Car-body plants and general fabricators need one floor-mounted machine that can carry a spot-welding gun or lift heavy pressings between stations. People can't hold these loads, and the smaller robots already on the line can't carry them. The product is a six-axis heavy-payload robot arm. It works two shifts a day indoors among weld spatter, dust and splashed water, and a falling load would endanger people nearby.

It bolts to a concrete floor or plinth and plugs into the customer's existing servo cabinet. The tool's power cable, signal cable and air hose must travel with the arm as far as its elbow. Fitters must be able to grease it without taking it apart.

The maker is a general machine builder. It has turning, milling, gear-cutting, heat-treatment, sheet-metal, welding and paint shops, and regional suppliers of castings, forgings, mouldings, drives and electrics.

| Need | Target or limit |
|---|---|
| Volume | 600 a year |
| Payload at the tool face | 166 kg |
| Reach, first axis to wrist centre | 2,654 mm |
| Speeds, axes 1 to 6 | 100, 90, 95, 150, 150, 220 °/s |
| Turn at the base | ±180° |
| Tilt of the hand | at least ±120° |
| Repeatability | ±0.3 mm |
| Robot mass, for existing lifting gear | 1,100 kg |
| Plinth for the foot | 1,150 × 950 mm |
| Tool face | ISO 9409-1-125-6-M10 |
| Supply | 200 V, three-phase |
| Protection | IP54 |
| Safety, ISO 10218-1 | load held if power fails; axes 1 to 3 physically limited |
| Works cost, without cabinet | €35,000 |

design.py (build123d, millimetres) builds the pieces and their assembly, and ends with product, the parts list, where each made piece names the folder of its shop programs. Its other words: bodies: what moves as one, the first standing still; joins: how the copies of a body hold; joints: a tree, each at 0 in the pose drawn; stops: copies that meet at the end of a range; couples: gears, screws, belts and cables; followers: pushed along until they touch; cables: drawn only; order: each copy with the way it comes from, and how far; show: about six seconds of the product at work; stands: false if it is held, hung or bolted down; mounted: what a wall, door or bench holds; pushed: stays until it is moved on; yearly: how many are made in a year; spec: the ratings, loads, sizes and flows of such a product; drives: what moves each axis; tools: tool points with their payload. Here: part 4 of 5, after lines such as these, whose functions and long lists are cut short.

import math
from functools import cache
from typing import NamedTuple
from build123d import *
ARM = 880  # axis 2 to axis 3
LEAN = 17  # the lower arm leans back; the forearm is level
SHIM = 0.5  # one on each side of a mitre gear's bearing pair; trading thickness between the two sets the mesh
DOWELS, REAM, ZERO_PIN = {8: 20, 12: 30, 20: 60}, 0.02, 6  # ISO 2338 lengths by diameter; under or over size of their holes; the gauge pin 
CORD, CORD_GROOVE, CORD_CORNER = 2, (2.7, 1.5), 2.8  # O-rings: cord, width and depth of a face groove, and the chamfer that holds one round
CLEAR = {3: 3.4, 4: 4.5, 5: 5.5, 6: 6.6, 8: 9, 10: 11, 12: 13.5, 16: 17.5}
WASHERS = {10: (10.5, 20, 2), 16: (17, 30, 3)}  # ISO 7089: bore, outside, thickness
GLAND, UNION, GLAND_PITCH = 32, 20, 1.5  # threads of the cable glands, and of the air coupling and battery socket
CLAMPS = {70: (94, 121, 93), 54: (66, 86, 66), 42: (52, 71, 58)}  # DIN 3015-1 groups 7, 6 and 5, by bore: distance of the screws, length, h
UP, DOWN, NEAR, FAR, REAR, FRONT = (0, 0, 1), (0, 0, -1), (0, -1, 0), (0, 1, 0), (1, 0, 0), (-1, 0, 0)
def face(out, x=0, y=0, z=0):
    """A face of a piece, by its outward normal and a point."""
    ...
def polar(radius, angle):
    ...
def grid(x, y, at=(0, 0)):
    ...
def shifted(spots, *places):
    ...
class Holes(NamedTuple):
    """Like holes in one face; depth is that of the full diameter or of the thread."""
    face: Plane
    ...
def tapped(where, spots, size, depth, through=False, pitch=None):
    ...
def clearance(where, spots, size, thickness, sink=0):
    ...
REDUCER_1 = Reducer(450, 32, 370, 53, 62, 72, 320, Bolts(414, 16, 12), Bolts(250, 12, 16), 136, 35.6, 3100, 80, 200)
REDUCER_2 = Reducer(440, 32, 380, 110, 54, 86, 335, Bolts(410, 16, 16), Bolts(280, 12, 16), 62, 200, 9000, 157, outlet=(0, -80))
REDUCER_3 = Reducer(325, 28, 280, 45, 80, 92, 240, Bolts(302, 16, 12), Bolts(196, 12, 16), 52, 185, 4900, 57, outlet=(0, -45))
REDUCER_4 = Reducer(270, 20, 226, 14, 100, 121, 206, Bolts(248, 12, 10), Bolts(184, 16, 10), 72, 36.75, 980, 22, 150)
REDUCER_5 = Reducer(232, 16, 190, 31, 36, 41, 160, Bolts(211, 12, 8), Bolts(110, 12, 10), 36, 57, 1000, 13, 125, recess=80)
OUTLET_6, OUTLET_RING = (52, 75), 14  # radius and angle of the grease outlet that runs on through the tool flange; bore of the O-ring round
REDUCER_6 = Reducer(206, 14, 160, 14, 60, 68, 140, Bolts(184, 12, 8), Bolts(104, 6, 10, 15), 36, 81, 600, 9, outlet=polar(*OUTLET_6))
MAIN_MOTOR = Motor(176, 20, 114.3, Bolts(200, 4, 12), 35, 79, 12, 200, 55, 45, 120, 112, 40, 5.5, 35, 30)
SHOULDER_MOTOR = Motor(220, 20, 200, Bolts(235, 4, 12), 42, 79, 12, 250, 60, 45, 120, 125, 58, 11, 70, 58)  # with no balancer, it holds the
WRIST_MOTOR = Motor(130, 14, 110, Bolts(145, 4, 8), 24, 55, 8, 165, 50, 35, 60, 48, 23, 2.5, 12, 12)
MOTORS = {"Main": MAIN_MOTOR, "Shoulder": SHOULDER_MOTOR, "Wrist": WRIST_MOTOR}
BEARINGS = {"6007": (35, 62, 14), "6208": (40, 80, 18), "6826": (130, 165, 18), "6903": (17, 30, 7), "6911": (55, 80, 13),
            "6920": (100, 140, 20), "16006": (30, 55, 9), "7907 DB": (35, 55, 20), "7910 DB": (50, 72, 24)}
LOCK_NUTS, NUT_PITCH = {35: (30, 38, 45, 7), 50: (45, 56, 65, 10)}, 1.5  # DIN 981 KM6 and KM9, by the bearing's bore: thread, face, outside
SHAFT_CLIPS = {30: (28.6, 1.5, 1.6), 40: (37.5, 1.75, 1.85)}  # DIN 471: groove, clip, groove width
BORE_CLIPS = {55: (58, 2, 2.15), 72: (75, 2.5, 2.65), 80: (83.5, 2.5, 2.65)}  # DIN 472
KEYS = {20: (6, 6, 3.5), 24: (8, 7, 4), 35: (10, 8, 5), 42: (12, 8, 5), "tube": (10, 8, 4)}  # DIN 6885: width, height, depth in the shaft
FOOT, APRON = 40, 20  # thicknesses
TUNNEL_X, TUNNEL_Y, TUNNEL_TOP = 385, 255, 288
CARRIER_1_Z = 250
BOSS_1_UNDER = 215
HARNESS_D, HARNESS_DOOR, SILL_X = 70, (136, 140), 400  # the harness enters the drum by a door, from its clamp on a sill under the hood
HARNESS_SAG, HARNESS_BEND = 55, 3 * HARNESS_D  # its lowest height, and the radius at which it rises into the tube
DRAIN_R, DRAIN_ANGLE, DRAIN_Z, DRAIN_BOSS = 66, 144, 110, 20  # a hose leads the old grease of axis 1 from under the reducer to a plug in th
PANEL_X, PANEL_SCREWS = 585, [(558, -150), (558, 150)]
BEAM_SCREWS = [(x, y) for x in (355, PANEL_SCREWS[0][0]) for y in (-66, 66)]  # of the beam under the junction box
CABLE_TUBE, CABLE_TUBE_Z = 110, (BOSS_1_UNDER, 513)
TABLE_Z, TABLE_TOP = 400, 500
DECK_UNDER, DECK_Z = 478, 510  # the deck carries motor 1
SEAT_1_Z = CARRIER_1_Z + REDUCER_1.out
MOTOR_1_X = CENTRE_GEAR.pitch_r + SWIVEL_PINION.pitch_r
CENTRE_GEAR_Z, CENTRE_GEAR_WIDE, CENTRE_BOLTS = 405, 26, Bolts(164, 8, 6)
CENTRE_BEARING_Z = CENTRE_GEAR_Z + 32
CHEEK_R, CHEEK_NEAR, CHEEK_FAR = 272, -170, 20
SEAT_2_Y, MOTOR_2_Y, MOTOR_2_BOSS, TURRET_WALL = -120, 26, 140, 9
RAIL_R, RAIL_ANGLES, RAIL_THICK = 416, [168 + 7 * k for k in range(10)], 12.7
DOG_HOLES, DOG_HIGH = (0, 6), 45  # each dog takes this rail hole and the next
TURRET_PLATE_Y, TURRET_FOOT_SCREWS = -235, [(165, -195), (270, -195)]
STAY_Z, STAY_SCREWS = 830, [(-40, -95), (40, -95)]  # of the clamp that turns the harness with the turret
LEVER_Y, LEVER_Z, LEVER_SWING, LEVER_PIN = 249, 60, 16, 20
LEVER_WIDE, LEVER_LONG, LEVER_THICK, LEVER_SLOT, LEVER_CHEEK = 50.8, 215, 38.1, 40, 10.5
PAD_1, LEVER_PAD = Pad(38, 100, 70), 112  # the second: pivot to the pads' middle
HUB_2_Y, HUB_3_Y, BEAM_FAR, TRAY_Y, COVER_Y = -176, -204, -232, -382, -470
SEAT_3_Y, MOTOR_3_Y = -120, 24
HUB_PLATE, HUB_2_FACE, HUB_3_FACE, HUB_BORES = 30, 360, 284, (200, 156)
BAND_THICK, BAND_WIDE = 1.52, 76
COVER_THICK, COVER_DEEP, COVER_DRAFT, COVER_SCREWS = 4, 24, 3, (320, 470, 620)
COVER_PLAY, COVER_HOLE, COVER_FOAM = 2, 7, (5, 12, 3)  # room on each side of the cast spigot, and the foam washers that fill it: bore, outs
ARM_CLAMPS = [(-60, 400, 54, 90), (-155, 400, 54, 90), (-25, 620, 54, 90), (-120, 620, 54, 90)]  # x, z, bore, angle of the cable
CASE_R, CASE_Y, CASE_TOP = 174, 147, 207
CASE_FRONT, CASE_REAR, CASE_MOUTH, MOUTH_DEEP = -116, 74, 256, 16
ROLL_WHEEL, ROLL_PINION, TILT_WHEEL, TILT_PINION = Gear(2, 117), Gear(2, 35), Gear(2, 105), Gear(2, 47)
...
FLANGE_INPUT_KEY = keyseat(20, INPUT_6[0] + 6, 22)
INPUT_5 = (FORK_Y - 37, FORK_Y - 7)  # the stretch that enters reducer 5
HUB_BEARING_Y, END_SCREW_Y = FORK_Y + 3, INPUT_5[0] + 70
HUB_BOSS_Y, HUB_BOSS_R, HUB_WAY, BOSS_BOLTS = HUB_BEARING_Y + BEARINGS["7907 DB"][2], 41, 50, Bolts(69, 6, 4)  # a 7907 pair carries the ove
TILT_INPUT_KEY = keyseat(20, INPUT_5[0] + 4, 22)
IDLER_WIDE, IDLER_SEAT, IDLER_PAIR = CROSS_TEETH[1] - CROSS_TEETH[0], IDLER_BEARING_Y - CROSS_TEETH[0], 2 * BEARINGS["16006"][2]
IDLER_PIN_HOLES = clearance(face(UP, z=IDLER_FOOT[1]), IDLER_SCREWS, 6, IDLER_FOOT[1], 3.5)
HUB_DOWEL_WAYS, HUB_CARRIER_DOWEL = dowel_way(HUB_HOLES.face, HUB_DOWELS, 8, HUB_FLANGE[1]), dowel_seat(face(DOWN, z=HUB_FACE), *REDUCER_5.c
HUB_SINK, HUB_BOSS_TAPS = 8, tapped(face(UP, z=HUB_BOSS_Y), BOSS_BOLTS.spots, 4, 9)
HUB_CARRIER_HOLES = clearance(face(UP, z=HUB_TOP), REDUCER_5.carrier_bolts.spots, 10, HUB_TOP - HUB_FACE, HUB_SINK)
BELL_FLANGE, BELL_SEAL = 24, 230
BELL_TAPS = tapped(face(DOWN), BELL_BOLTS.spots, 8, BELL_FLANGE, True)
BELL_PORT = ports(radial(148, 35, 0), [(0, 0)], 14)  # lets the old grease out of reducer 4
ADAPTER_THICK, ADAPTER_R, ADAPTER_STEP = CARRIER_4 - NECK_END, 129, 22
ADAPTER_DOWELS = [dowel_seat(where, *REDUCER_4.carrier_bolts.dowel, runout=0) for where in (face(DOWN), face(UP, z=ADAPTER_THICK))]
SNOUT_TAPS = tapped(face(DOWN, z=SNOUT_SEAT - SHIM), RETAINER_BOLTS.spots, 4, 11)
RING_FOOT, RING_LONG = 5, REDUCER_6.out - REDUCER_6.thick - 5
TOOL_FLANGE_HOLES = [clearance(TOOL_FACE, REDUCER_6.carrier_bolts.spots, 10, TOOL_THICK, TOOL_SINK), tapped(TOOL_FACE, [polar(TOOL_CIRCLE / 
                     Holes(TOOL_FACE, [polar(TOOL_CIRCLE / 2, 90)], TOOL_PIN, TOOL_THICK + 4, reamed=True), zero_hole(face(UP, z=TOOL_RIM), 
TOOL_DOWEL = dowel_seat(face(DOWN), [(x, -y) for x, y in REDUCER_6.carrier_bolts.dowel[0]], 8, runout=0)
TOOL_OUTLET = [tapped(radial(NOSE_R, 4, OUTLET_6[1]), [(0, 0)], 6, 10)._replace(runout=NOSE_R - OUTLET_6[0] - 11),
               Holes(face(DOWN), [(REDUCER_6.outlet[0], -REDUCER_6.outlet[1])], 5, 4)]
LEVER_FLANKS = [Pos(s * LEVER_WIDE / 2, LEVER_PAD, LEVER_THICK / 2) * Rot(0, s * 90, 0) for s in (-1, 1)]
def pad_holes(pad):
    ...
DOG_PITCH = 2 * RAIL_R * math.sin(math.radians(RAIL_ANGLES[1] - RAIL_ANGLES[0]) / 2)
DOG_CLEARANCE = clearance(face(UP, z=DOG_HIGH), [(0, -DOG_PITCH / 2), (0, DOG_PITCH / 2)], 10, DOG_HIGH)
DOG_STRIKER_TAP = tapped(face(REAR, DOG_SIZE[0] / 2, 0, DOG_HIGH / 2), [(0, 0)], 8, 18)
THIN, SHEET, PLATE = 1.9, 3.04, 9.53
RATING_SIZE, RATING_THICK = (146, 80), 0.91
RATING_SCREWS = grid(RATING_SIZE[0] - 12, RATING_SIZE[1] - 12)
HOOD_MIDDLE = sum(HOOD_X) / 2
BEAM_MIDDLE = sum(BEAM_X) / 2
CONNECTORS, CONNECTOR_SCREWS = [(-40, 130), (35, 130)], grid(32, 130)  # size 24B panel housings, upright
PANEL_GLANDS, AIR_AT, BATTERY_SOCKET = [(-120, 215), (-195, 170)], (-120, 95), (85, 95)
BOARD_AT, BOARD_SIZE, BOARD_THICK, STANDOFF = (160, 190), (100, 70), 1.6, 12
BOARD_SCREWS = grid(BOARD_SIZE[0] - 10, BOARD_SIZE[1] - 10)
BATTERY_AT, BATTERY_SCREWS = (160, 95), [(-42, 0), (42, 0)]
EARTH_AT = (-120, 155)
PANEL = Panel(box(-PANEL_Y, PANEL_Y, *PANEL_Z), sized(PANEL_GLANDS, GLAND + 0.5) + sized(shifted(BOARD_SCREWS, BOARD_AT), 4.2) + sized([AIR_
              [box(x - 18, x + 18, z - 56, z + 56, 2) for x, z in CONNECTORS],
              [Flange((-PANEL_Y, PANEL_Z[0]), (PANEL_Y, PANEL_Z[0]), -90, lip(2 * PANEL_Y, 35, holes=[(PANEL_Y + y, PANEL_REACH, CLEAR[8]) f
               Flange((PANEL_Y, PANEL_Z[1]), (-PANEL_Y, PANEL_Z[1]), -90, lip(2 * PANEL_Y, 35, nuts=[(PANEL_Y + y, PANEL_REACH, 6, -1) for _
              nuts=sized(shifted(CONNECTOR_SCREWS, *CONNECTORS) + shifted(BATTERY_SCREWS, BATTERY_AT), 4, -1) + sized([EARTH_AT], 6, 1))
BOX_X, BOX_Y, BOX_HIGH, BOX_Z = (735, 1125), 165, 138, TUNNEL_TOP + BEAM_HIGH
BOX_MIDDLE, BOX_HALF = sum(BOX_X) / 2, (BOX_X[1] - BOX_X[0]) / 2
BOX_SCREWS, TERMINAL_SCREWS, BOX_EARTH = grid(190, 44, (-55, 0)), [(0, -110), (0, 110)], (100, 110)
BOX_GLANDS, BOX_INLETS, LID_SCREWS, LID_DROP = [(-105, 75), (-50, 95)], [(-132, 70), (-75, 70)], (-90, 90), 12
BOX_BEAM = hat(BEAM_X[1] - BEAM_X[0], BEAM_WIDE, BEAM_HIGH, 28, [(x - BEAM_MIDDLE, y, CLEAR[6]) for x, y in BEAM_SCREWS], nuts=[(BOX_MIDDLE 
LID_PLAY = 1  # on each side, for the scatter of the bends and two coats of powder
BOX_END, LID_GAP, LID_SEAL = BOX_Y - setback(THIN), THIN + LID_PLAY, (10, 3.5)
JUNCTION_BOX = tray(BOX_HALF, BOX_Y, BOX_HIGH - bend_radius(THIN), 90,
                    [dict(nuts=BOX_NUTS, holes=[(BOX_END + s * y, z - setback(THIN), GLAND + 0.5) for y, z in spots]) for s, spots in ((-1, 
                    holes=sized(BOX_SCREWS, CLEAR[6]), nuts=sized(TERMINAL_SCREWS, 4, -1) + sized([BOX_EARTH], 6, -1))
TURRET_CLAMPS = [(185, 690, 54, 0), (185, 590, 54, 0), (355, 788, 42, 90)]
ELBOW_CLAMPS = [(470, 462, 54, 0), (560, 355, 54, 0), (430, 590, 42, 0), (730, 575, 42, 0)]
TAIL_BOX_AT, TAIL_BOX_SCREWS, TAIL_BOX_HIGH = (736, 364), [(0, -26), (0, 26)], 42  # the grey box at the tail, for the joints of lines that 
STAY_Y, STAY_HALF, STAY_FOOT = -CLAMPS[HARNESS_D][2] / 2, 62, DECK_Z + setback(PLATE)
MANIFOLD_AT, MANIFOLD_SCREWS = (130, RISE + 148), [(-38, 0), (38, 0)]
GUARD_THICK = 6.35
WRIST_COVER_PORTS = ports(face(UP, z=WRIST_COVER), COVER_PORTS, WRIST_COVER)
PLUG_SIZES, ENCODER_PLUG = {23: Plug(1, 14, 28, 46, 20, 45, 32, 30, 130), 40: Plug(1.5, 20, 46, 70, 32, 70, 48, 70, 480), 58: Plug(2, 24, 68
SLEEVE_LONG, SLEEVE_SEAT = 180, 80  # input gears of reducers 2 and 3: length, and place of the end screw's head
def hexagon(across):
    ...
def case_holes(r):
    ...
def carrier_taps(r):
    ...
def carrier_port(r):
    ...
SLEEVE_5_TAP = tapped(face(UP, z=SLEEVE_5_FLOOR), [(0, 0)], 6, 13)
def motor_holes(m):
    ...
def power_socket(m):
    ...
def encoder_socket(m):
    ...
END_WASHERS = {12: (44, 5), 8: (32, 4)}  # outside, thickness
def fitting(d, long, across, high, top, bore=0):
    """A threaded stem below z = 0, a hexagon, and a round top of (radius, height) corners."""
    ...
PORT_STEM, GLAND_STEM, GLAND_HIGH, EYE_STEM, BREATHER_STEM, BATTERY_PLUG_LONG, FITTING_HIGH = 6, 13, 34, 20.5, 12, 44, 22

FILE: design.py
def gland_nut(d):
    with BuildPart() as p:
        plan_view(hexagon(1.25 * d) - disc(d / 2), 0, 6)
    return p.part


def air_coupling():
    return fitting(UNION, 24, 27, 8, [(UNION / 2, 8), (13, 8), (13, 44, -2)], 10)


def battery_socket():
    return fitting(UNION, 11, 24, 4, [(UNION / 2, 4), (6, 4), (6, 16)])


def battery_plug():
    return turned([(6, 6), (8, 6, -0.5), (8, 20), (7, 20), (5, BATTERY_PLUG_LONG), (0, BATTERY_PLUG_LONG), (0, 16), (6, 16)])


def tube_bush():
    """A rounded plastic mouth for the lower end of the cable tube."""
    return turned([(44, -10, 8), (56, -10, 2), (56, 0), (50.05, 0), (50.05, 20, -1), (47, 20), (44, 4)])


def breather():
    return fitting(12, BREATHER_STEM, 24, 8, [(6, 8), (17, 10), (17, 34, 4)])


def eye_bolt():
    """DIN 580 M12."""
    with BuildPart() as p:
        spin([(0, -EYE_STEM), (6, -EYE_STEM, -0.6), (6, 0), (15, 0), (15, 5), (8, 9), (0, 9)])
        with Locations(face(NEAR, z=27)):
            Torus(21, 6)
    return p.part


CLAMP_SINK, CLAMP_WIDE, CLAMP_SCREW = 21, 30, {70: 80, 54: 55, 42: 45}


def clamp_holes(bore):
    high = CLAMPS[bore][2]
    return clearance(face(UP, z=high), clamp_screws([(0, 0, bore, 0)]), 6, high, CLAMP_SINK)


def block(corners, high, *holes):
    with BuildPart() as p:
        plan_view(outline(corners), 0, high)
        machine(*holes)
    return p.part


def cable_clamp(bore):
    _, long, high = CLAMPS[bore]
    return block(box(-CLAMP_WIDE / 2, CLAMP_WIDE / 2, -long / 2, long / 2, 4), high, clamp_holes(bore), Holes(face(REAR, CLAMP_WIDE / 2, 0, high / 2), [(0, 0)], bore, CLAMP_WIDE + 1))


FOOT_THICK = 4  # of the bought units that are screwed to a sheet
CONNECTOR_INSIDE = 18


def footed(foot, body, high, spots, size, *more):
    with BuildPart() as p:
        plan_view(outline(foot), 0, FOOT_THICK)
        plan_view(outline(body), FOOT_THICK, high)
        for corners, z0, z1, mode in more:
            plan_view(outline(corners), z0, z1, mode=mode)
        machine(clearance(face(UP, z=FOOT_THICK), spots, size, FOOT_THICK))
    return p.part


def connector():
    return footed(box(-21.5, 21.5, -70, 70, 4), box(-21.5, 21.5, -59, 59, 5), 29, CONNECTOR_SCREWS, 4,
                  (box(-17, 17, -55, 55, 2), -CONNECTOR_INSIDE, 0, Mode.ADD), (box(-18, 18, -55, 55, 3), 14, 29, Mode.SUBTRACT))


def battery_pack():
    return footed(box(-48, 48, -28, 28, 4), box(-35, 35, -28, 28, 6), 32, BATTERY_SCREWS, 4)


def lid_seal():
    """Foam strip round the inside of the lid, which the box's rim squeezes; z = 0 is the lid's underside."""
    (wide, thick), x, y = LID_SEAL, BOX_HALF + LID_PLAY, BOX_Y + LID_PLAY
    with BuildPart() as p:
        plan_view(outline(box(-x, x, -y, y)), -thick, 0)
        fillet(lying(p.edges(), "z", 0), bend_radius(THIN))
        plan_view(outline(box(wide - x, x - wide, wide - y, y - wide)), -thick, 0, mode=Mode.SUBTRACT)
    return p.part


def terminal_rail():
    return footed(box(-17.5, 17.5, -120, 120), box(-25, 25, -100, 100), 48, TERMINAL_SCREWS, 4)


SWITCH_GAP = 13  # to the dogs; the heads of their screws pass 3 above it
SWITCH_HIGH = TABLE_Z - RAIL_THICK - DOG_HIGH - SWITCH_GAP - TUNNEL_TOP
SWITCH_SCREWS = clearance(face(UP, z=SWITCH_HIGH), BASE_SWITCH_TAPS.spots, 5, SWITCH_HIGH, SWITCH_HIGH - 20)
MANIFOLD_THICK = 22
MANIFOLD_HOLES = clearance(face(UP, z=MANIFOLD_THICK), MANIFOLD_SCREWS, 6, MANIFOLD_THICK, 8)
TAIL_BOX_HOLES = clearance(face(UP, z=TAIL_BOX_HIGH), TAIL_BOX_SCREWS, 6, TAIL_BOX_HIGH, TAIL_BOX_HIGH - 16)


def zone_switch():
    return block(box(-16, 36, -28, 24, 4), SWITCH_HIGH, SWITCH_SCREWS)


def tail_box():
    return block(box(-10, 44, -38, 38, 6), TAIL_BOX_HIGH, TAIL_BOX_HOLES)


def manifold():
    with BuildPart() as p:
        add(block(box(-50, 50, -38, 38, -4), MANIFOLD_THICK, MANIFOLD_HOLES, Holes(face(UP, z=MANIFOLD_THICK), grid(36, 40), 16, 10)))
        for x in (-32, 32):
            spin(ring(0, 18, 30, 56, -2), face(FAR, x, 0, MANIFOLD_THICK / 2))
    return p.part


LIP_SEALS = {"Tube seal": (CABLE_TUBE, CABLE_TUBE + 20, 12), "Roll seal": (REDUCER_4.carrier, BELL_SEAL, 12), "Trunnion seal": BEARINGS["6920"][:2] + (8,), "Shaft seal": SHAFT_SEAL}


# ================================================================ places, and the order of assembly
# Screws in cast aluminium are class 8.8; those that carry a link or a reducer go two diameters deep or more.
# Screws go in with thread locker; so do the lock nuts. It also seals the screws of tilt hub, trunnion and idler pins and the set screw in the tool flange's rim, the only ones whose holes lead to grease.
PLACES, BODIES, JOINS, STANDARD = {}, {"base": []}, [], {}
HERE = Location()


def put(piece, body, *places):
    """Enters copies of a piece on a body, and gives their names."""
    have = PLACES.setdefault(piece, [])
    names = [f"{piece}-{len(have) + k + 1}" for k in range(len(places))]
    have += places
    BODIES.setdefault(body, []).extend(names)
    return names


def out_of(place, sign=1):
    return [round(sign * v, 5) + 0 for v in Plane(place).z_dir]


def step(names, way=None, travel=0):
    return [{"put": names, "from": list(way), "travel": travel} if way else {"put": names}]


def fit(piece, body, place, way=None, travel=60, **joins):
    names = put(piece, body, place)
    JOINS.extend([names[0], other, kind] for kind, other in joins.items())
    return step(names, way, travel)


def group(name, steps, way, travel):
    return [{"group": name, "steps": steps}, *step([f"@{name}"], way, travel)]


def screws(long, body, holes, grip=0, on=HERE, standard="ISO4762", beside=False, travel=0, washers=False):
    """Screws in a set of holes, with their heads so far above its face; beside: each is brought in from the side."""
    size = holes.d if holes.pitch else next(d for d in CLEAR if CLEAR[d] == holes.d)
    piece = f"{'Cap' if standard == 'ISO4762' else 'Button' if standard == 'ISO7380' else 'Pan'} screw M{size}x{long}"
    STANDARD[piece] = f"{standard} M{size}x{long}"
    places = holes.places(grip - (holes.sink[1] if holes.sink else 0), on)
    if washers:
        STANDARD[f"Washer M{size}"] = f"ISO7089 M{size}"
        names = put(f"Washer M{size}", body, *places) + put(piece, body, *(place * Pos(0, 0, WASHERS[size][2]) for place in places))
    else:
        names = put(piece, body, *places)
    way = out_of(places[0])
    if beside:
        middle = sum((place.position for place in places), Vector()) / len(places)
        return [{"put": [name], "path": [[v * (travel or long + 2) for v in way], [round(v) for v in (place.position - middle) * 1.5]]} for name, place in zip(names, 2 * places)]
    return step(names, way, travel or long + 2)


def buttons(long, body, holes, grip=0, on=HERE):
    return screws(long, body, holes, grip, on, "ISO7380")


def grub(long, body, hole, on, sunk):
    STANDARD[f"Set screw M6x{long}"] = f"ISO4026 M6x{long}"
    place = hole.places(-sunk, on)[0]
    return fit(f"Set screw M6x{long}", body, place, out_of(place), long + 4)


def pin(long, body, hole, on, hub):
    place = hole.places(-(hole.depth - 2 + long) / 2, on)[0]
    return fit(f"Cross pin 6x{long}", body, place, out_of(place), long + 4, press=hub)


def dowelled(body, holes, seat, on=HERE, long=None, sunk=None):
    """Dowels, pressed so deep into their holes."""
    d = round(holes.d)
    size = f"{d}x{long or DOWELS[d]}"
    STANDARD[f"Dowel {size}"] = f"ISO2338 {size}"
    return [s for place in holes.places(-(sunk or holes.depth), on) for s in fit(f"Dowel {size}", body, place, out_of(place), holes.depth + 4, press=seat)]


def keyed(d, way, body, on, **joins):
    place = on * Pos(way.floor, 0, way.z0)
    return fit(f"Key {KEYS[d][0]}x{KEYS[d][1]}x{way.z1 - way.z0}", body, place, out_of(place * Rot(0, 90, 0)), 12, **joins)


def seal_ring(bore, body, place, way):
    STANDARD[f"O-ring {bore}"] = f"ORING {bore}x{CORD}"
    return fit(f"O-ring {bore}", body, place, way, 20)


def spigot_ring(d, body, mouth, way):
    """An O-ring in the chamfer of a bore; mouth: its face, with z pointing out."""
    return seal_ring(d, body, mouth * Pos(0, 0, -0.85), way)


def shimmed(d, body, place, way, travel):
    return fit(f"Shim {d}", body, place, way, travel)


def clinched(piece, place, panel, thick):
    """A sheet piece with its nuts."""
    steps = fit(piece, "base", place)
    for size, spot in nut_places(panel, thick):
        STANDARD[f"Clinch nut M{size}"] = f"CLINCH M{size}"
        steps += fit(f"Clinch nut M{size}", "base", place * spot, out_of(place * spot), 6, press=f"{piece}-1")
    return steps


def bearing(name, place, inner, outer, way, travel=60):
    """inner, outer: the body of each ring, and the copy that it is pressed on or into; a ring without one slides on its seat."""
    rings = [put(f"Bearing {name} {ring} ring", body, place)[0] for ring, (body, _) in (("inner", inner), ("outer", outer))]
    JOINS.extend([ring, seat, "press"] for ring, (_, seat) in zip(rings, (inner, outer)) if seat)
    return step(rings, way, travel)


def clip(table, d, body, place, seat, way, travel=60):
    return fit(f"{'Shaft' if table is SHAFT_CLIPS else 'Bore'} circlip {d}", body, place, way, travel, snap=seat)


def greased(body, on, *holes):
    places = [place for h in holes for place in h.places(0, on)]
    return [s for piece, place in zip(("Grease nipple", "Grease plug"), places) for s in fit(piece, body, place, out_of(place), 10)]


def reducer(axis, r, place, case, carrier, drive, input_place=None, turn=0):
    """The three parts of a reducer on their bodies, with the O-rings under its flange and on its carrier."""
    parts = put(f"Reducer {axis} case", case, place) + put(f"Reducer {axis} carrier", carrier, place * Rot(0, 0, turn)) + put(f"Reducer {axis} input", drive, input_place or place)
    steps = step(parts) + seal_ring(r.spigot + 3, case, place * Pos(0, 0, CORD_GROOVE[1] / 2), out_of(place, -1))
    if r.outlet:  # a hose leads on from it, or the way through the tool flange
        outlet = carrier_port(r).places(0, place * Rot(0, 0, turn))[0]
        steps += seal_ring(OUTLET_RING, carrier, outlet * Pos(0, 0, -CORD_GROOVE[1] / 2), out_of(place)) if axis == 6 else fit("Hose fitting", carrier, outlet, out_of(place), 10)
    return steps + (seal_ring(r.ring, carrier, place * Pos(0, 0, r.out - CORD_GROOVE[1] / 2), out_of(place)) if r.ring else [])


PLUGS = {}


def motor(axis, m, place, body, rotor, rotor_place, tails):
    """A servo motor with its O-ring and plugs; tails: the angles at which the power and encoder cables leave."""
    kind = next(kind for kind, unit in MOTORS.items() if unit is m)
    parts = [put(f"{kind} motor {part}", body, place)[0] for part in ("stator", "brake", "encoder")] + put(f"{kind} motor rotor", rotor, rotor_place)
    PLUGS[axis] = [(size, place * socket(m).location * Rot(0, 0, angle)) for size, socket, angle in zip((m.plug, ENCODER_PLUG), (power_socket, encoder_socket), tails)]
    return step(parts) + seal_ring(round(m.pilot) + 4, body, place * Pos(0, 0, -CORD_GROOVE[1] / 2), out_of(place))


def plugged(axis, body):
    return [s for size, place in PLUGS[axis] for s in fit(f"Motor plug M{size}", body, place, out_of(place), 25)]


def geared_motor(axis, m, piece, sizes, at, turn, body, end_screw, tails):
    """A motor with its pinion; at: the pinion's place, turn: the angle of the motor's connector from the key."""
    rotor, shaft = f"rotor {axis}", at * Pos(0, 0, sizes.long + SHAFT_COLLAR) * Rot(180, 0, 0)
    end, way = at * Pos(0, 0, sizes.sunk) * Rot(180, 0, 0), out_of(at, -1)
    if sizes.seat:
        seat, (bore, _, wide) = at * Pos(0, 0, sizes.seat), BEARINGS["6208"]
        geared = group(f"pinion {axis}", fit(piece, rotor, at) + bearing("6208", seat, (rotor, f"{piece}-1"), (body, None), out_of(at), 80)
                       + clip(SHAFT_CLIPS, bore, rotor, seat * Pos(0, 0, wide), f"{piece}-1", out_of(at)), way, m.reach)
    else:
        geared = fit(piece, rotor, at, way, m.reach)
    return (motor(axis, m, shaft * Rot(0, 0, turn), body, rotor, shaft, tails) + geared + fit(f"End washer {m.end_screw}", rotor, end, way, sizes.sunk + 10)
            + screws(end_screw, rotor, tapped(Plane.XY, [(0, 0)], m.end_screw, 1), END_WASHERS[m.end_screw][1], end))


def direct_drive(axis, r, m, link, seat_y, motor_y, case, carrier, case_screw, motor_screw, turn, tails):
    """Reducer and motor of axis 2 or 3, one on each side of a wall."""
    seat, flange, rotor = link * face(NEAR, y=seat_y).location, link * face(NEAR, y=motor_y).location, f"rotor {axis}"
    gear = flange * Pos(0, 0, SHAFT_COLLAR)
    return (group(f"reducer {axis}", reducer(axis, r, seat, case, carrier, rotor, gear, -LEAN), NEAR, 220) + screws(case_screw, case, case_holes(r), 0, seat)
            + group(f"motor {axis}", motor(axis, m, flange * Rot(0, 0, turn), case, rotor, flange, tails), FAR, 160) + screws(motor_screw, case, motor_holes(m), 0, flange)
            + screws(35, rotor, tapped(Plane.XY, [(0, 0)], 12, 1), SLEEVE_SEAT, gear, travel=SLEEVE_LONG)
            + fit(f"Sealing cap {r.sleeve}", carrier, seat * Pos(0, 0, r.out - 1), NEAR, 20, press=f"Reducer {axis} carrier-1") + plugged(axis, case))


def padded(piece, pad, body, places):
    return [s for place in places for s in fit(piece, body, place, out_of(place), 10) + screws(25, body, pad_holes(pad), 0, place, travel=pad.thick + 15)]


def clamps(body, on, entries):
    steps = []
    for x, y, bore, angle in entries:
        place = on * Pos(x, y) * Rot(0, 0, angle)
        steps += fit(f"Cable clamp {bore}", body, place, out_of(place), 20) + screws(CLAMP_SCREW[bore], body, clamp_holes(bore), 0, place)
    return steps


def glands(body, on, spots, thick):
    return (step(put("Gland", body, *(on * Pos(x, y) for x, y in spots)), out_of(on), 20)
            + step(put("Gland nut", body, *(on * Pos(x, y, -thick - 6) for x, y in spots)), out_of(on, -1), 20))


def along(u):
    """On the forearm line, so far behind the wrist centre; z points back."""
    return ON_WRIST * face(REAR, u).location


def ahead(u):
    return ON_WRIST * face(FRONT, u).location


def across(out, u=0, y=0):
    return ON_WRIST * face(out, u, out[1] * y).location


def locked(bore, body, place):
    return fit(f"Lock nut M{LOCK_NUTS[bore][0]}", body, place, out_of(place))


def mitred(name, body, place, shaft, gear, size, seat, housing):
    """A short shaft with its bearing pair, lock nut and pinned mitre gear, and the shims and circlip that set it in its housing."""
    (bore, outside, wide), way = BEARINGS[size], out_of(place)
    steps = fit(shaft, body, place)
    copy = steps[0]["put"][0]
    steps += bearing(size, place * Pos(0, 0, seat), (body, copy), housing, out_of(place, -1), 90) + locked(bore, body, place * Pos(0, 0, seat) * Rot(180, 0, 0))
    mitre_step = fit(gear, body, place, out_of(place, -1), 40)
    steps += mitre_step + pin(26, body, MITRE_HOLE, place, mitre_step[0]["put"][0])
    steps += keyed(20, FLANGE_INPUT_KEY, body, place) if shaft == "Flange input shaft" else []
    return (shimmed(outside, housing[0], place * Pos(0, 0, seat - SHIM), way, 90) + group(name, steps, way, 160) + shimmed(outside, housing[0], place * Pos(0, 0, seat + wide), way, 70)
            + clip(BORE_CLIPS, outside, housing[0], place * Pos(0, 0, seat + wide + SHIM), housing[1], way, 70))


def wrist_side_steps(k, train, gear):
    """The gears under one cover of the wrist."""
    out, body = WRIST_SIDES[k], f"{train} idler"
    foot = across(out, IDLER_X, CAVITY_Y)
    wheel_at, bearing_at = across(out, IDLER_X, CROSS_TEETH[0]) * Rot(0, 0, 180 / IDLER.teeth), across(out, IDLER_X, IDLER_BEARING_Y)
    idler, pin_copy, cover = f"Idler-{k + 1}", f"Idler pin-{k + 1}", across(out, 0, RIM_Y + GASKET_SEATED)
    return (mitred(f"{train} cross shaft", f"{train} cross shaft", across(out, APEX), "Cross shaft", gear, "7910 DB", CROSS_BEARING_Y, ("wrist", "Wrist housing-1"))
            + fit("Idler pin", "wrist", foot, out, 50) + buttons(16, "wrist", IDLER_PIN_HOLES, 0, foot)
            + group(body, fit("Idler", body, wheel_at) + [s for z in (0, IDLER_PAIR / 2) for s in bearing("16006", bearing_at * Pos(0, 0, z), ("wrist", pin_copy), (body, idler), out, 30)]
                    + clip(BORE_CLIPS, 55, body, bearing_at * Pos(0, 0, IDLER_PAIR), idler, out, 10), out, 30)
            + clip(SHAFT_CLIPS, 30, "wrist", bearing_at * Pos(0, 0, IDLER_PAIR), pin_copy, out, 10)
            + fit("Wrist gasket", "wrist", across(out, 0, RIM_Y - (GASKET - GASKET_SEATED) / 2), out, 10) + fit("Wrist cover", "wrist", cover, out, 10)
            + screws(20, "wrist", WRIST_COVER_TAPS[k], GASKET_SEATED + WRIST_COVER, ON_WRIST) + step(put("Grease plug", "wrist", *WRIST_COVER_PORTS.places(0, cover)), out, 10))


def meshed(wheel, gear, motor):
    """The angle at which a pinion behind the elbow meshes with its wheel."""
    angle = math.degrees(math.atan2(*WRIST_MOTORS[motor][::-1]))
    return angle * (1 + wheel.teeth / gear.teeth)


ON_REDUCER_1, ON_REDUCER_4 = face(DOWN, z=SEAT_1_Z).location, ahead(FOREARM_FRONT)
ON_REDUCER_5, ON_REDUCER_6 = ON_WRIST * face(NEAR, y=SEAT_5_Y).location, ahead(-NOSE)
ON_FOREARM, ON_CENTRE_GEAR, ON_TOOL = along(FOREARM_FRONT), Pos(0, 0, CENTRE_GEAR_Z), ahead(-NOSE - REDUCER_6.out)
ON_FLANGE_SHAFT = Rot(0, 0, 180)
ON_LEVER = face(NEAR, 0, LEVER_Y + LEVER_THICK / 2, LEVER_Z).location * Rot(0, 0, LEVER_SWING)
DRAIN_ENDS = [BASE_DRAIN_PORT.places()[0], BASE_DRAIN_OUTLET.places(-DRAIN_BOSS)[0] * Rot(180, 0, 0)]
ARM_DRAIN_ENDS = [(carrier_port(r).places(0, ON_ARM * face(NEAR, 0, y, z).location)[0], port.places(-DRAIN_BOSS, ON_ARM)[0] * Rot(180, 0, 0))
                  for r, y, z, port in zip((REDUCER_2, REDUCER_3), (SEAT_2_Y, SEAT_3_Y), (0, ARM), ARM_DRAIN_PORTS)]
ON_STAY = face(NEAR, y=STAY_Y).location
ON_PANEL, ON_HOOD = face(REAR, PANEL_X).location, Pos(HOOD_MIDDLE, 0, TUNNEL_TOP - SHEET)
ON_BOX, ON_BOARD = Pos(BOX_MIDDLE, 0, BOX_Z), face(FRONT, PANEL_X - STANDOFF, *BOARD_AT).location
ON_TURRET_PLATE, ON_ELBOW_PLATE = face(NEAR, y=TURRET_PLATE_Y).location, ON_ELBOW * face(NEAR, y=ELBOW_PLATE_Y).location
ON_OUTLET, ON_TRAY = ON_ELBOW * face(NEAR, y=-CASE_Y).location, ON_ARM * face(NEAR, y=TRAY_Y).location
ON_MANIFOLD = ON_OUTLET * Pos(*MANIFOLD_AT, PLATE)
ON_DOGS = [Rot(0, 0, (RAIL_ANGLES[k] + RAIL_ANGLES[k + 1]) / 2) * face(DOWN, math.sqrt(RAIL_R ** 2 - DOG_PITCH ** 2 / 4), 0, TABLE_Z - RAIL_THICK).location for k in DOG_HOLES]
FREE_RAIL_TAPS = TURRET_RAIL_TAPS._replace(spots=[s for k, s in enumerate(TURRET_RAIL_TAPS.spots) if k not in DOG_HOLES and k - 1 not in DOG_HOLES])

TURRET_STEPS = (
    fit("Turret", "turret", HERE) + [s for holes in TURRET_DOWELS for s in dowelled("turret", holes, "Turret-1")]
    + group("reducer 1", reducer(1, REDUCER_1, ON_REDUCER_1, "turret", "base", "centre gear")
            + fit("Centre gear", "centre gear", ON_CENTRE_GEAR, UP, 20) + screws(25, "centre gear", CENTRE_GEAR_HOLES[0], 0, ON_CENTRE_GEAR)
            + bearing("6826", Pos(0, 0, CENTRE_BEARING_Z), ("centre gear", "Centre gear-1"), ("turret", None), UP, 30)
            + bearing("6826", Pos(0, 0, CARRIER_1_Z), ("centre gear", None), ("base", "Reducer 1 carrier-1"), DOWN, 30)
            + fit("Wave spring", "turret", Pos(0, 0, CENTRE_BEARING_Z + BEARINGS["6826"][2]), UP, 10), DOWN, 220)
    + screws(50, "turret", case_holes(REDUCER_1), 0, ON_REDUCER_1)
    + fit("Dog rail", "turret", Pos(0, 0, TABLE_Z - RAIL_THICK), DOWN, 160) + screws(25, "turret", FREE_RAIL_TAPS, RAIL_THICK)
    + [s for dog in ON_DOGS for s in fit("Dog", "turret", dog, DOWN, 100) + screws(70, "turret", DOG_CLEARANCE, 0, dog) + screws(16, "turret", DOG_STRIKER_TAP, 0, dog)])

BASE_STEPS = (
    fit("Base", "base", HERE) + fit("Cable tube", "base", Pos(0, 0, CABLE_TUBE_Z[0]), UP, 80, glue="Base-1") + dowelled("base", BASE_DOWEL, "Base-1")
    + fit("Tube bush", "base", Pos(0, 0, CABLE_TUBE_Z[0]), DOWN, 30, press="Cable tube-1")
    + [s for piece, place in zip(("Hose fitting", "Hose fitting", "Grease plug"), DRAIN_ENDS + BASE_DRAIN_OUTLET.places()) for s in fit(piece, "base", place, out_of(place), 10)]
    + clamps("base", BASE_CLAMP_TAPS.face.location, [BASE_CLAMP])
    + group("stop lever", fit("Stop lever", "stop lever", ON_LEVER) + padded("Stop pad", PAD_1, "stop lever", [ON_LEVER * flank for flank in LEVER_FLANKS]), UP, 250)
    + dowelled("base", BASE_PIVOT, "Base-1", sunk=DOWELS[LEVER_PIN])
    + group("turret", TURRET_STEPS, UP, 300) + screws(60, "base", carrier_taps(REDUCER_1), CARRIER_1_Z - BOSS_1_UNDER, ON_REDUCER_1)
    + fit("Tube seal", "turret", Pos(0, 0, DECK_Z - 12), UP, 40, press="Turret-1")
    + group("motor 1", geared_motor(1, MAIN_MOTOR, "Swivel pinion", PINION_1, Pos(MOTOR_1_X, 0, CENTRE_GEAR_Z - 2), -90, "turret", 50, (90, 90)), UP, 140)
    + screws(35, "turret", TURRET_MOTOR_1_TAPS, MAIN_MOTOR.thick) + plugged(1, "turret"))

SHOULDER_STEPS = (
    direct_drive(2, REDUCER_2, SHOULDER_MOTOR, ON_SHOULDER, SEAT_2_Y, MOTOR_2_Y, "turret", "arm", 55, 35, 0, (0, -45))
    + [s for holes in TURRET_PORTS for s in greased("turret", HERE, holes)] + [s for holes in TURRET_SIDE_TAPS + TURRET_RIM_TAPS for s in screws(12, "turret", holes)]
    + fit("Shoulder guard", "turret", at_shoulder(NEAR, CHEEK_FAR + GUARD_THICK).location, FAR, 20) + buttons(16, "turret", TURRET_GUARD_TAPS, GUARD_THICK)
    + group("arm", fit("Lower arm", "arm", ON_ARM) + [s for holes in ARM_DOWELS for s in dowelled("arm", holes, "Lower arm-1", ON_ARM)]
            + [s for piece, (on, stop) in zip(("Shoulder pad", "Elbow pad"), ARM_STOPS) for s in padded(piece, stop.pad, "arm", [ON_ARM * place for place in pad_places(on, stop)])]
            + [{"put": put("Hose fitting", "arm", end), "path": [[75 * v for v in out_of(end)], [200 * v for v in NEAR]]} for _, end in ARM_DRAIN_ENDS]  # in by the mouth of each pot
            + [s for port in ARM_DRAIN_PORTS for place in port.places(0, ON_ARM) for s in fit("Grease plug", "arm", place, out_of(place), 10)], NEAR, 180)
    + screws(55, "arm", carrier_taps(REDUCER_2), HUB_PLATE, ON_ARM * face(NEAR, y=SEAT_2_Y).location))

TILT_STEPS = (
    fit("Tilting body", "tilt", ON_WRIST) + dowelled("tilt", TILT_DOWEL_5, "Tilting body-1", ON_WRIST) + dowelled("tilt", TILT_DOWEL_6, "Tilting body-1", ON_WRIST, 28)
    + mitred("flange input", "flange input", ahead(0), "Flange input shaft", "Small mitre", "7907 DB", NOSE_BEARING, ("tilt", "Tilting body-1"))
    + group("reducer 6", reducer(6, REDUCER_6, ON_REDUCER_6, "tilt", "flange", "flange input"), FRONT, 60)
    + fit("Nose ring", "tilt", ON_REDUCER_6 * Pos(0, 0, REDUCER_6.thick), FRONT) + screws(40, "tilt", TILT_CASE_6_TAPS, REDUCER_6.thick + RING_FOOT, ON_WRIST)
    + group("tool flange", fit("Tool flange", "flange", ON_TOOL) + dowelled("flange", TOOL_DOWEL, "Tool flange-1", ON_TOOL) + grub(6, "flange", TOOL_OUTLET[0], ON_TOOL, 1), FRONT, 20) + screws(25, "flange", TOOL_FLANGE_HOLES[0], 0, ON_TOOL)
    + group("reducer 5", reducer(5, REDUCER_5, ON_REDUCER_5, "tilt", "wrist", "tilt input"), NEAR, 90) + screws(35, "tilt", case_holes(REDUCER_5), 0, ON_REDUCER_5)
    + bearing("6920", across(FAR, 0, SUPPORT_Y), ("wrist", None), ("tilt", "Tilting body-1"), FAR)
    + fit("Trunnion seal", "tilt", across(FAR, 0, DRUM_Y - 8), FAR, 20, press="Tilting body-1") + greased("tilt", ON_WRIST, TILT_PORTS))

SHAFT_STEPS = (
    fit("Hollow mitre", "tilt shaft", along(APEX)) + bearing("7910 DB", along(APEX + HOLLOW_BEARING), ("tilt shaft", "Hollow mitre-1"), ("wrist", "Wrist adapter-1"), REAR, 90)
    + locked(50, "tilt shaft", along(APEX + HOLLOW_BEARING + 24))
    + group("flange shaft", fit("Flange shaft", "rotor 6", along(FLANGE_SHAFT[0]) * ON_FLANGE_SHAFT)
            + [s for z in (7, 0) for s in bearing("6903", along(APEX + MITRE_END + z), ("rotor 6", "Flange shaft-1"), ("tilt shaft", "Hollow mitre-1"), FRONT, 50)]
            + fit("Small mitre", "rotor 6", along(APEX) * ON_FLANGE_SHAFT, FRONT, 40) + pin(26, "rotor 6", MITRE_HOLE, along(APEX), "Small mitre-2"), FRONT, 1100)
    + group("tilt shaft", fit("Tilt shaft", "tilt shaft", along(TILT_SHAFT[0])) + keyed("tube", SHAFT_5.keyseats[0], "tilt shaft", along(TILT_SHAFT[0]), press="Tilt shaft-1")
            + [s for seat in NEEDLE_SEATS for place in seat.places(-seat.depth, along(TILT_SHAFT[0]))
               for s in fit("Needle bearing", "tilt shaft", place, out_of(place), seat.depth + 5, press="Tilt shaft-1")], REAR, 1050)
    + grub(6, "tilt shaft", HOLLOW_SET, along(APEX), -2))

ADAPTER_STEPS = (
    fit("Wrist adapter", "wrist", along(NECK_END)) + [s for holes in ADAPTER_DOWELS for s in dowelled("wrist", holes, "Wrist adapter-1", along(NECK_END))]
    + shimmed(72, "wrist", along(APEX + HOLLOW_BEARING + 24), FRONT, 60) + group("shafts", SHAFT_STEPS, FRONT, 1100) + shimmed(72, "wrist", ahead(APEX + HOLLOW_BEARING), FRONT, 50)
    + fit("Bearing retainer", "wrist", ahead(APEX + HOLLOW_BEARING - SHIM), FRONT, 50) + screws(12, "wrist", SNOUT_TAPS, SHEET, along(NECK_END)))

WRIST_STEPS = (
    fit("Wrist housing", "wrist", ON_WRIST) + group("tilt", TILT_STEPS, FRONT, 320)
    + [s for out in WRIST_SIDES for s in spigot_ring(HUB_SPIGOT, "wrist", across(out, 0, CAVITY_Y), out)] + spigot_ring(NECK_PILOT, "wrist", along(NECK_END), REAR)
    + dowelled("wrist", WRIST_HUB_DOWELS, "Wrist housing-1", ON_WRIST, sunk=DOWELS[8] - HUB_FLANGE[1])
    + group("tilt hub", fit("Tilt hub", "wrist", across(NEAR)) + dowelled("wrist", HUB_CARRIER_DOWEL, "Tilt hub-1", across(NEAR)), NEAR, 60)
    + screws(20, "wrist", WRIST_HUB_TAPS[0], HUB_FLANGE[1], ON_WRIST) + screws(30, "wrist", HUB_CARRIER_HOLES, 0, across(NEAR))
    + group("tilt input", fit("Tilt input shaft", "tilt input", across(NEAR)) + bearing("7907 DB", across(NEAR, 0, HUB_BEARING_Y), ("tilt input", "Tilt input shaft-1"), ("wrist", "Tilt hub-1"), FAR, 70)
            + locked(35, "tilt input", across(NEAR, 0, HUB_BEARING_Y) * Rot(180, 0, 0)) + keyed(20, TILT_INPUT_KEY, "tilt input", across(NEAR)), NEAR, 90)
    + fit("Pinion retainer", "wrist", across(NEAR, 0, HUB_BOSS_Y), NEAR, 30) + buttons(10, "wrist", HUB_BOSS_TAPS, SHEET, across(NEAR))
    + screws(80, "tilt input", SLEEVE_5_TAP, END_SCREW_Y - INPUT_5[0], ON_REDUCER_5)
    + fit("Trunnion", "wrist", across(FAR), FAR, 90) + screws(20, "wrist", WRIST_HUB_TAPS[1], HUB_FLANGE[1], ON_WRIST)
    + mitred("centre cross shaft", "centre cross shaft", across(FAR), "Cross shaft", "Small mitre", "7910 DB", CROSS_BEARING_Y, ("wrist", "Trunnion-1"))
    + wrist_side_steps(0, "tilt", "Large mitre") + wrist_side_steps(1, "flange", "Small mitre") + group("adapter", ADAPTER_STEPS, REAR, 240))

# The shaft seal goes on after the roll shaft, over a fitting sleeve that covers the keyseat, and so meets only the ground journal.
FOREARM_STEPS = (
    fit("Forearm", "elbow", ON_FOREARM) + dowelled("elbow", FOREARM_DOWELS, "Forearm-1", ON_FOREARM)
    + group("roll shaft", fit("Roll shaft", "roll shaft", along(ROLL_SHAFT[0])) + bearing("6911", along(ROLL_BEARING), ("roll shaft", "Roll shaft-1"), ("elbow", "Forearm-1"), REAR, 80), REAR, 640)
    + clip(BORE_CLIPS, 80, "elbow", along(ROLL_HUB), "Forearm-1", REAR, 80) + fit("Shaft seal", "elbow", ON_FOREARM * Pos(0, 0, BULKHEAD[0] + 1), FRONT, 150, press="Forearm-1")
    + keyed("tube", SHAFT_4.keyseats[0], "roll shaft", along(ROLL_SHAFT[0])) + group("reducer 4", reducer(4, REDUCER_4, ON_REDUCER_4, "elbow", "wrist", "roll shaft"), FRONT, 80)
    + screws(40, "elbow", case_holes(REDUCER_4), 0, ON_REDUCER_4)
    + fit("Roll housing", "elbow", ON_REDUCER_4, FRONT, 130) + screws(45, "elbow", BELL_TAPS, FRONT_FLANGE[1], ON_REDUCER_4, beside=True)
    + fit("Roll seal", "elbow", ON_REDUCER_4 * Pos(0, 0, BELL_LONG - 12), FRONT, 30, press="Roll housing-1")
    + keyed("tube", SHAFT_4.keyseats[1], "roll shaft", along(ROLL_SHAFT[0])) + fit("Roll wheel", "roll shaft", along(ROLL_HUB), REAR) + grub(10, "roll shaft", ROLL_WHEEL_SET, along(ROLL_HUB), 1.5)
    + group("wrist", WRIST_STEPS, FRONT, 850) + screws(100, "wrist", carrier_taps(REDUCER_4), ADAPTER_THICK + NECK_FLANGE[1], ON_REDUCER_4, beside=True, washers=True)
    + bearing("6007", along(TILT_BEARING), ("tilt shaft", "Tilt shaft-1"), ("roll shaft", "Roll wheel-1"), REAR, 100)
    + keyed("tube", SHAFT_5.keyseats[1], "tilt shaft", along(TILT_SHAFT[0])) + fit("Tilt wheel", "tilt shaft", along(TILT_HUB), REAR, 80) + grub(10, "tilt shaft", TILT_WHEEL_SET, along(TILT_HUB), 0.5)
    + fit("Coupling", "rotor 6", along(COUPLING[0]) * ON_FLANGE_SHAFT, REAR, 40) + pin(28, "rotor 6", COUPLING_HOLE, along(COUPLING[0]), "Coupling-1")
    + fit("Eye bolt", "elbow", FOREARM_EYE_TAPS[0].places(0, ON_FOREARM)[0] * Rot(0, 0, 90), UP, 25) + fit("Breather", "elbow", FOREARM_EYE_TAPS[1].places(0, ON_FOREARM)[0], DOWN, 20)
    + greased("elbow", ON_FOREARM, *FOREARM_PORTS) + fit("Grease plug", "elbow", BELL_PORT.places(0, ON_REDUCER_4)[0], FAR, 10))

ELBOW_STEPS = (
    group("elbow", fit("Elbow housing", "elbow", ON_ELBOW) + [s for holes in ELBOW_DOWELS for s in dowelled("elbow", holes, "Elbow housing-1", ON_ELBOW)]
          + direct_drive(3, REDUCER_3, MAIN_MOTOR, ON_ELBOW, SEAT_3_Y, MOTOR_3_Y, "elbow", "arm", 55, 40, -90, (-90, -90))
          + [s for holes in ELBOW_PORTS for s in greased("elbow", ON_ELBOW, holes)], FAR, 120)
    + screws(60, "arm", carrier_taps(REDUCER_3), HUB_PLATE + 4, ON_ARM * face(NEAR, 0, SEAT_3_Y, ARM).location)
    + spigot_ring(CASE_MOUTH, "elbow", ahead(FOREARM_REAR), FRONT)
    + group("forearm", FOREARM_STEPS, FRONT, 200) + screws(65, "elbow", ELBOW_FOREARM_TAPS, REAR_FLANGE[1], ON_ELBOW, beside=True, travel=220, washers=True)
    + [s for k, (piece, sizes, gear, teeth, long) in enumerate((("Roll pinion", PINION_4, ROLL_WHEEL, ROLL_TEETH, 100), ("Tilt pinion", PINION_5, TILT_WHEEL, TILT_TEETH, 70)))
       for s in group(f"motor {4 + k}", geared_motor(4 + k, WRIST_MOTOR, piece, sizes, along(teeth[0] - 1) * Pos(*WRIST_MOTORS[k]) * Rot(0, 0, meshed(gear, sizes.gear, k)),
                                                     meshed(gear, sizes.gear, k), "elbow", long, (-90, -90)), REAR, 180)]
    + group("motor 6", motor(6, WRIST_MOTOR, ahead(MOTOR_FACE), "elbow", "rotor 6", ahead(MOTOR_FACE) * ON_FLANGE_SHAFT, (-90, -90)), REAR, 80)
    + screws(30, "elbow", ELBOW_MOTOR_TAPS, WRIST_MOTOR.thick, ON_ELBOW) + [s for axis in (4, 5, 6) for s in plugged(axis, "elbow")])

PANEL_TAPS = [tapped(Plane.XY, shifted(spots, *at), 4, SHEET) for spots, at in ((CONNECTOR_SCREWS, CONNECTORS), (BATTERY_SCREWS, [BATTERY_AT]))]
STANDOFFS = put("Standoff", "base", *(ON_PANEL * Pos(x, y) * Rot(180, 0, 0) for x, y in shifted(BOARD_SCREWS, BOARD_AT)))
JOINS += [[name, "Connector panel-1", "press"] for name in STANDOFFS]
PANEL_STEPS = (
    clinched("Connector panel", ON_PANEL * Pos(0, 0, -SHEET), PANEL, SHEET) + step(STANDOFFS, REAR, 20)
    + fit("Battery board", "base", ON_BOARD, FRONT, 20) + screws(6, "base", tapped(Plane.XY, BOARD_SCREWS, 3, 1), BOARD_THICK, ON_BOARD, "ISO7045")
    + step(put("Connector", "base", *(ON_PANEL * Pos(x, y) for x, y in CONNECTORS)), REAR, 30) + fit("Battery pack", "base", ON_PANEL * Pos(*BATTERY_AT), REAR, 20)
    + [s for taps in PANEL_TAPS for s in buttons(10, "base", taps, FOOT_THICK, ON_PANEL)]
    + [s for piece, spot in (("Air coupling", AIR_AT), ("Battery socket", BATTERY_SOCKET))
       for s in fit(piece, "base", ON_PANEL * Pos(*spot), REAR, 30) + fit("Panel nut", "base", ON_PANEL * Pos(*spot, -SHEET - 6), FRONT, 30)]
    + fit("Battery plug", "base", ON_PANEL * Pos(*BATTERY_SOCKET), REAR, 20)
    + glands("base", ON_PANEL, PANEL_GLANDS, SHEET) + buttons(10, "base", tapped(face(FRONT, PANEL_X - SHEET, *EARTH_AT), [(0, 0)], 6, SHEET)))

LID_TAPS = [tapped(face(out, out[0] * BOX_HALF, 0, BOX_HIGH - LID_DROP), [(y, 0) for y in LID_SCREWS], 4, THIN) for out in (FRONT, REAR)]
BOX_STEPS = (
    group("panel", PANEL_STEPS, UP, 300) + screws(16, "base", BASE_PANEL_TAPS, SHEET) + buttons(10, "base", BASE_BOND_TAP)
    + fit("Connector hood", "base", ON_HOOD, REAR, 260) + screws(16, "base", BASE_HOOD_TAPS, SHEET)
    + group("beam", clinched("Box beam", Pos(BEAM_MIDDLE, 0, BOX_Z - SHEET), BOX_BEAM, SHEET), REAR, 260)
    + screws(16, "base", tapped(face(UP, z=TUNNEL_TOP), BEAM_SCREWS, 6, SHEET), SHEET)
    + group("box", clinched("Junction box", ON_BOX, JUNCTION_BOX, THIN), UP, 20) + buttons(10, "base", tapped(Plane.XY, [*BOX_SCREWS, BOX_EARTH], 6, SHEET), THIN, ON_BOX)
    + fit("Terminal rail", "base", ON_BOX * Pos(0, 0, THIN), UP, 150) + buttons(10, "base", tapped(Plane.XY, TERMINAL_SCREWS, 4, THIN), THIN + FOOT_THICK, ON_BOX)
    + glands("base", ON_BOX * face(FRONT, -BOX_HALF).location, [(y, -z) for y, z in BOX_GLANDS], THIN)
    + glands("base", ON_BOX * face(REAR, BOX_HALF).location, BOX_INLETS, THIN)
    + [s for taps in LID_TAPS for place in taps.places(0, ON_BOX) for s in fit("Lid washer", "base", place, out_of(place), 10)]
    + group("lid", fit("Box lid", "base", ON_BOX * Pos(0, 0, BOX_HIGH)) + fit("Lid seal", "base", ON_BOX * Pos(0, 0, BOX_HIGH), DOWN, 30, glue="Box lid-1"), UP, 40)
    + [s for taps in LID_TAPS for s in buttons(10, "base", taps, LID_GAP, ON_BOX)]
    + fit("Zone switch", "base", BASE_SWITCH_TAPS.face.location, NEAR, 80) + screws(30, "base", BASE_SWITCH_TAPS, 20) + screws(12, "base", BASE_EARTH_TAP)
    + [s for taps in BASE_SIDE_TAPS for s in fit("Side plate", "base", taps.face.location, out_of(taps.face.location), 10) + buttons(16, "base", taps, SHEET)]
    + fit("Rating plate", "base", BASE_SIDE_TAPS[0].face.offset(SHEET).location, NEAR, 10)
    + screws(6, "base", tapped(BASE_SIDE_TAPS[0].face, RATING_SCREWS, 3, SHEET), SHEET + RATING_THICK, HERE, "ISO7045"))

DRESS_STEPS = (
    fit("Harness stay", "turret", ON_STAY, UP, 40) + screws(25, "turret", TURRET_STAY_TAPS, PLATE) + clamps("turret", face(FAR, 0, STAY_Y, STAY_Z).location, [(0, 0, HARNESS_D, 90)])
    + fit("Turret bracket", "turret", ON_TURRET_PLATE, UP, 40) + screws(25, "turret", TURRET_FOOT_TAPS, PLATE) + clamps("turret", ON_TURRET_PLATE * Pos(0, 0, PLATE), TURRET_CLAMPS)
    + fit("Elbow bracket", "elbow", ON_ELBOW_PLATE, NEAR, 60) + screws(25, "elbow", ELBOW_FOOT_TAPS, PLATE, ON_ELBOW) + clamps("elbow", ON_ELBOW_PLATE * Pos(0, 0, PLATE), ELBOW_CLAMPS)
    + fit("Tail box", "elbow", ON_ELBOW_PLATE * Pos(*TAIL_BOX_AT, PLATE), NEAR, 10) + screws(25, "elbow", TAIL_BOX_HOLES, 0, ON_ELBOW_PLATE * Pos(*TAIL_BOX_AT, PLATE))
    + fit("Outlet plate", "elbow", ON_OUTLET, NEAR, 10) + screws(25, "elbow", ELBOW_OUTLET_TAPS, PLATE, ON_ELBOW)
    + fit("Manifold", "elbow", ON_MANIFOLD, NEAR, 10) + screws(25, "elbow", MANIFOLD_HOLES, 0, ON_MANIFOLD)
    + clamps("arm", ON_TRAY, ARM_CLAMPS)
    + fit("Shoulder band", "arm", ON_TRAY, NEAR, 90) + fit("Head band", "arm", ON_TRAY * Pos(0, ARM), NEAR, 90)
    + [s for tap in ARM_BAND_TAPS for s in buttons(12, "arm", tap, BAND_THICK, ON_ARM)]
    + [s for taps in ARM_COVER_TAPS for place in taps.places(0, ON_ARM) for s in fit("Foam washer", "arm", place, out_of(place), 10)]
    + fit("Arm cover", "arm", ON_ARM, NEAR, 40) + [s for taps in ARM_COVER_TAPS for s in buttons(16, "arm", taps, COVER_PLAY + COVER_THICK, ON_ARM)])

ORDER = BASE_STEPS + SHOULDER_STEPS + ELBOW_STEPS + BOX_STEPS + DRESS_STEPS


# ================================================================ cables
def at(body, x, y, z, way=None, on=HERE):
    """A station of a cable: a point on a body and, where it is held, its direction."""
    turn = Location((0, 0, 0), on.orientation)
    return body, (on * Pos(x, y, z)).position, way and (turn * Pos(way)).position.normalized()


def laid(stations):
    """Gives each free station the direction of the curve through its neighbours."""
    spots = [s[1] for s in stations]
    chords = [(b - a).normalized() for a, b in zip(spots, spots[1:])]
    return [(body, spot, way or (chords[max(k - 1, 0)] + chords[min(k, len(chords) - 1)]).normalized()) for k, (body, spot, way) in enumerate(stations)]


def strand(stations, radius, angle, twist=lambda k: 0):
    """One cable's way in a bundle; twist gives the bundle's angle at each station."""
    side, out = Vector(0.1, 1, 0.05), []
    for k, (body, spot, way) in enumerate(laid(stations)):
        side = (side - way * side.dot(way)).normalized()
        a, b = polar(radius, angle + twist(k))
        out.append((body, spot + side * a + way.cross(side) * b, way))
    return out


def cable(d, finish, stations):
    return {"d": d, "finish": finish, "through": [[body, [round(v, 1) for v in spot], [round(v, 3) for v in way]] for body, spot, way in laid(stations)]}


def into_plug(axis, lead, body):
    size, place = PLUGS[axis][lead]
    return [at(body, PLUG_SIZES[size].tail_long + run, 0, PLUG_SIZES[size].tail_z, FRONT, place) for run in (12, 0)]


def up_the_tube(radius, angle):
    """A place in the harness, from its clamp in the base to its clamp on the turret. This metre of it hangs free and takes the half turn; the bend gives the 4 mm that the outer lines then need."""
    x, y = polar(radius, angle)
    bend = [at("base", HARNESS_BEND + u * (HARNESS_BEND - x), y, HARNESS_SAG + HARNESS_BEND + v * (HARNESS_BEND - x), (v, 0, -u)) for u, v in (polar(1, a) for a in (270, 225, 180))]
    return [at("base", SILL_X + CLAMP_WIDE / 2, y, APRON + CLAMPS[HARNESS_D][2] / 2 + x, FRONT), *bend, at("turret", x, y, STAY_Z + CLAMP_WIDE / 2, UP)]


def through_clamp(body, on, x, y, bore, way):
    return at(body, x, y, CLAMPS[bore][2] / 2, way, on)


def in_arm(x, z, way=None):
    return at("arm", x, TRAY_MIDDLE, z, way, ON_ARM)


def arm_clamp(k):
    return through_clamp("arm", ON_TRAY, *ARM_CLAMPS[k][:3], FAR)


def in_elbow(x, y, z, way=None):
    return at("elbow", x, y, z, way, ON_ELBOW)


SLEEVE_D, POWER_D, ENCODER_D, LINE_D = 54, {1: 16, 2: 22, 3: 16, 4: 12, 5: 12, 6: 12}, 8, 20
IN_HARNESS = [{1: (26, 75), 2: (0, 0), 3: (26, 195), 4: (28, 41), 5: (28, 161), 6: (28, 281)},
              {1: (30, 304), 2: (30, 322), 3: (21, 313), 4: (16.5, 46), 5: (16.5, 166), 6: (16.5, 286)}]  # radius and angle of each axis's power and encoder cable
ON_TURRET_CLAMPS, ON_ELBOW_CLAMPS = ON_TURRET_PLATE * Pos(0, 0, PLATE), ON_ELBOW_PLATE * Pos(0, 0, PLATE)
TRAY_MIDDLE = (TRAY_Y + COVER_Y + COVER_DEEP) / 2
# The motors' power cables (0) run apart from the encoder cables and the tool's lines (1), each bundle in a grey sleeve at the shoulder and a white one at the elbow.
# Both cross each joint in a slack bow near its axis, and pass the edge of the arm radially, in the middle of the stretch that has no rim.
IN_SLEEVE = [{axis: (11, 90 * axis) for axis in (3, 4, 5, 6)}, {3: (22, -11), 4: (22, 11), 5: (22, 120), 6: (22, 240)}]
ENCODER_ARCH = [at("turret", 95, -115, 885), at("turret", 175, -160, 750), at("turret", 335, -140, 615), at("turret", 350, -210, 590)]
LINE_ARCH = [at("turret", 160, -65, 1020), at("turret", 225, -130, 1000), through_clamp("turret", ON_TURRET_CLAMPS, *TURRET_CLAMPS[2][:3], NEAR), at("turret", 370, -290, 700)]
GREY_SLEEVES = [[at("turret", 75, -130, 960), at("turret", 205, -155, 935), at("turret", 405, -45, 715),
                 at("turret", 395, -200, 630), at("turret", 280, -280, 670), through_clamp("turret", ON_TURRET_CLAMPS, *TURRET_CLAMPS[0][:3], FRONT),
                 at("turret", -85, TRAY_MIDDLE, 705, (-8, 0, -1)), in_arm(-75, 90), arm_clamp(0)],
                [at("turret", 295, -290, 580, (-8, 1, -2)), through_clamp("turret", ON_TURRET_CLAMPS, *TURRET_CLAMPS[1][:3], FRONT),
                 at("turret", -150, TRAY_MIDDLE, 600, (-8, 0, 8)), in_arm(-105, 15), arm_clamp(1)]]
WHITE_SLEEVES = [[arm_clamp(2), in_arm(5, 730, (6, 0, 8)), in_elbow(205, -390, 280), through_clamp("elbow", ON_ELBOW_CLAMPS, *ELBOW_CLAMPS[1][:3], REAR)],
                 [arm_clamp(3), in_arm(-90, 815, (0, 0, 8)), in_elbow(135, -415, 450, (13, 0, 6)), in_elbow(320, -220, 470), through_clamp("elbow", ON_ELBOW_CLAMPS, *ELBOW_CLAMPS[0][:3], REAR)]]
BEHIND_ELBOW = [[in_elbow(650, -130, 360), in_elbow(695, -55, 370), in_elbow(625, 25, 395)],
                [in_elbow(620, -140, 400), in_elbow(700, -60, 410), in_elbow(590, 5, 465)],
                [*(in_elbow(775 + x, -132, 502 + z, (-z, 0, x)) for x, z in (polar(73, a) for a in (-90, -45, 0, 45, 90))),
                 *(through_clamp("elbow", ON_ELBOW_CLAMPS, *ELBOW_CLAMPS[c][:3], FRONT) for c in (3, 2))]]
LAST_RUN = {1: [[at("turret", 35, 90, 1010), at("turret", -55, 205, 895)], [at("turret", 55, -25, 885)]],
            2: [[at("turret", -70, 70, 990), at("turret", -70, 345, 850)], [at("turret", -65, 90, 1005), at("turret", -110, 410, 925)]],
            3: [[in_elbow(420, 160, 200), in_elbow(190, 300, -70)], [in_elbow(420, 190, 270), in_elbow(190, 340, 40)]],
            4: [[in_elbow(405, -22, 445, FRONT)], [in_elbow(420, -55, 465, FRONT)]],
            5: [[in_elbow(400, 118, 445, FRONT)], [in_elbow(420, 70, 465, FRONT)]],
            6: [[in_elbow(400, 48, 310, FRONT)], [in_elbow(400, 0, 330, FRONT)]]}


def up_the_arm(kind, radius, angle):
    """A place in the sleeves and beyond them, for a power cable (0), an encoder cable (1) or one of the tool's lines (2)."""
    return strand(GREY_SLEEVES[bool(kind)] + WHITE_SLEEVES[bool(kind)] + BEHIND_ELBOW[kind], radius, angle)


def motor_cable(axis, lead):
    """From its connector on the panel to its plug on the motor."""
    y, z = CONNECTORS[lead]
    way = [at("base", PANEL_X - CONNECTOR_INSIDE, y, z + 18 * (axis - 3.5), FRONT), *up_the_tube(*IN_HARNESS[lead][axis])]
    if axis > 2:
        way += strand(ENCODER_ARCH, 6, 90 * axis + 170) * lead + up_the_arm(lead, *IN_SLEEVE[lead][axis])
    return cable(ENCODER_D if lead else POWER_D[axis], "black rubber", way + LAST_RUN[axis][lead] + into_plug(axis, lead, "elbow" if axis > 2 else "turret"))
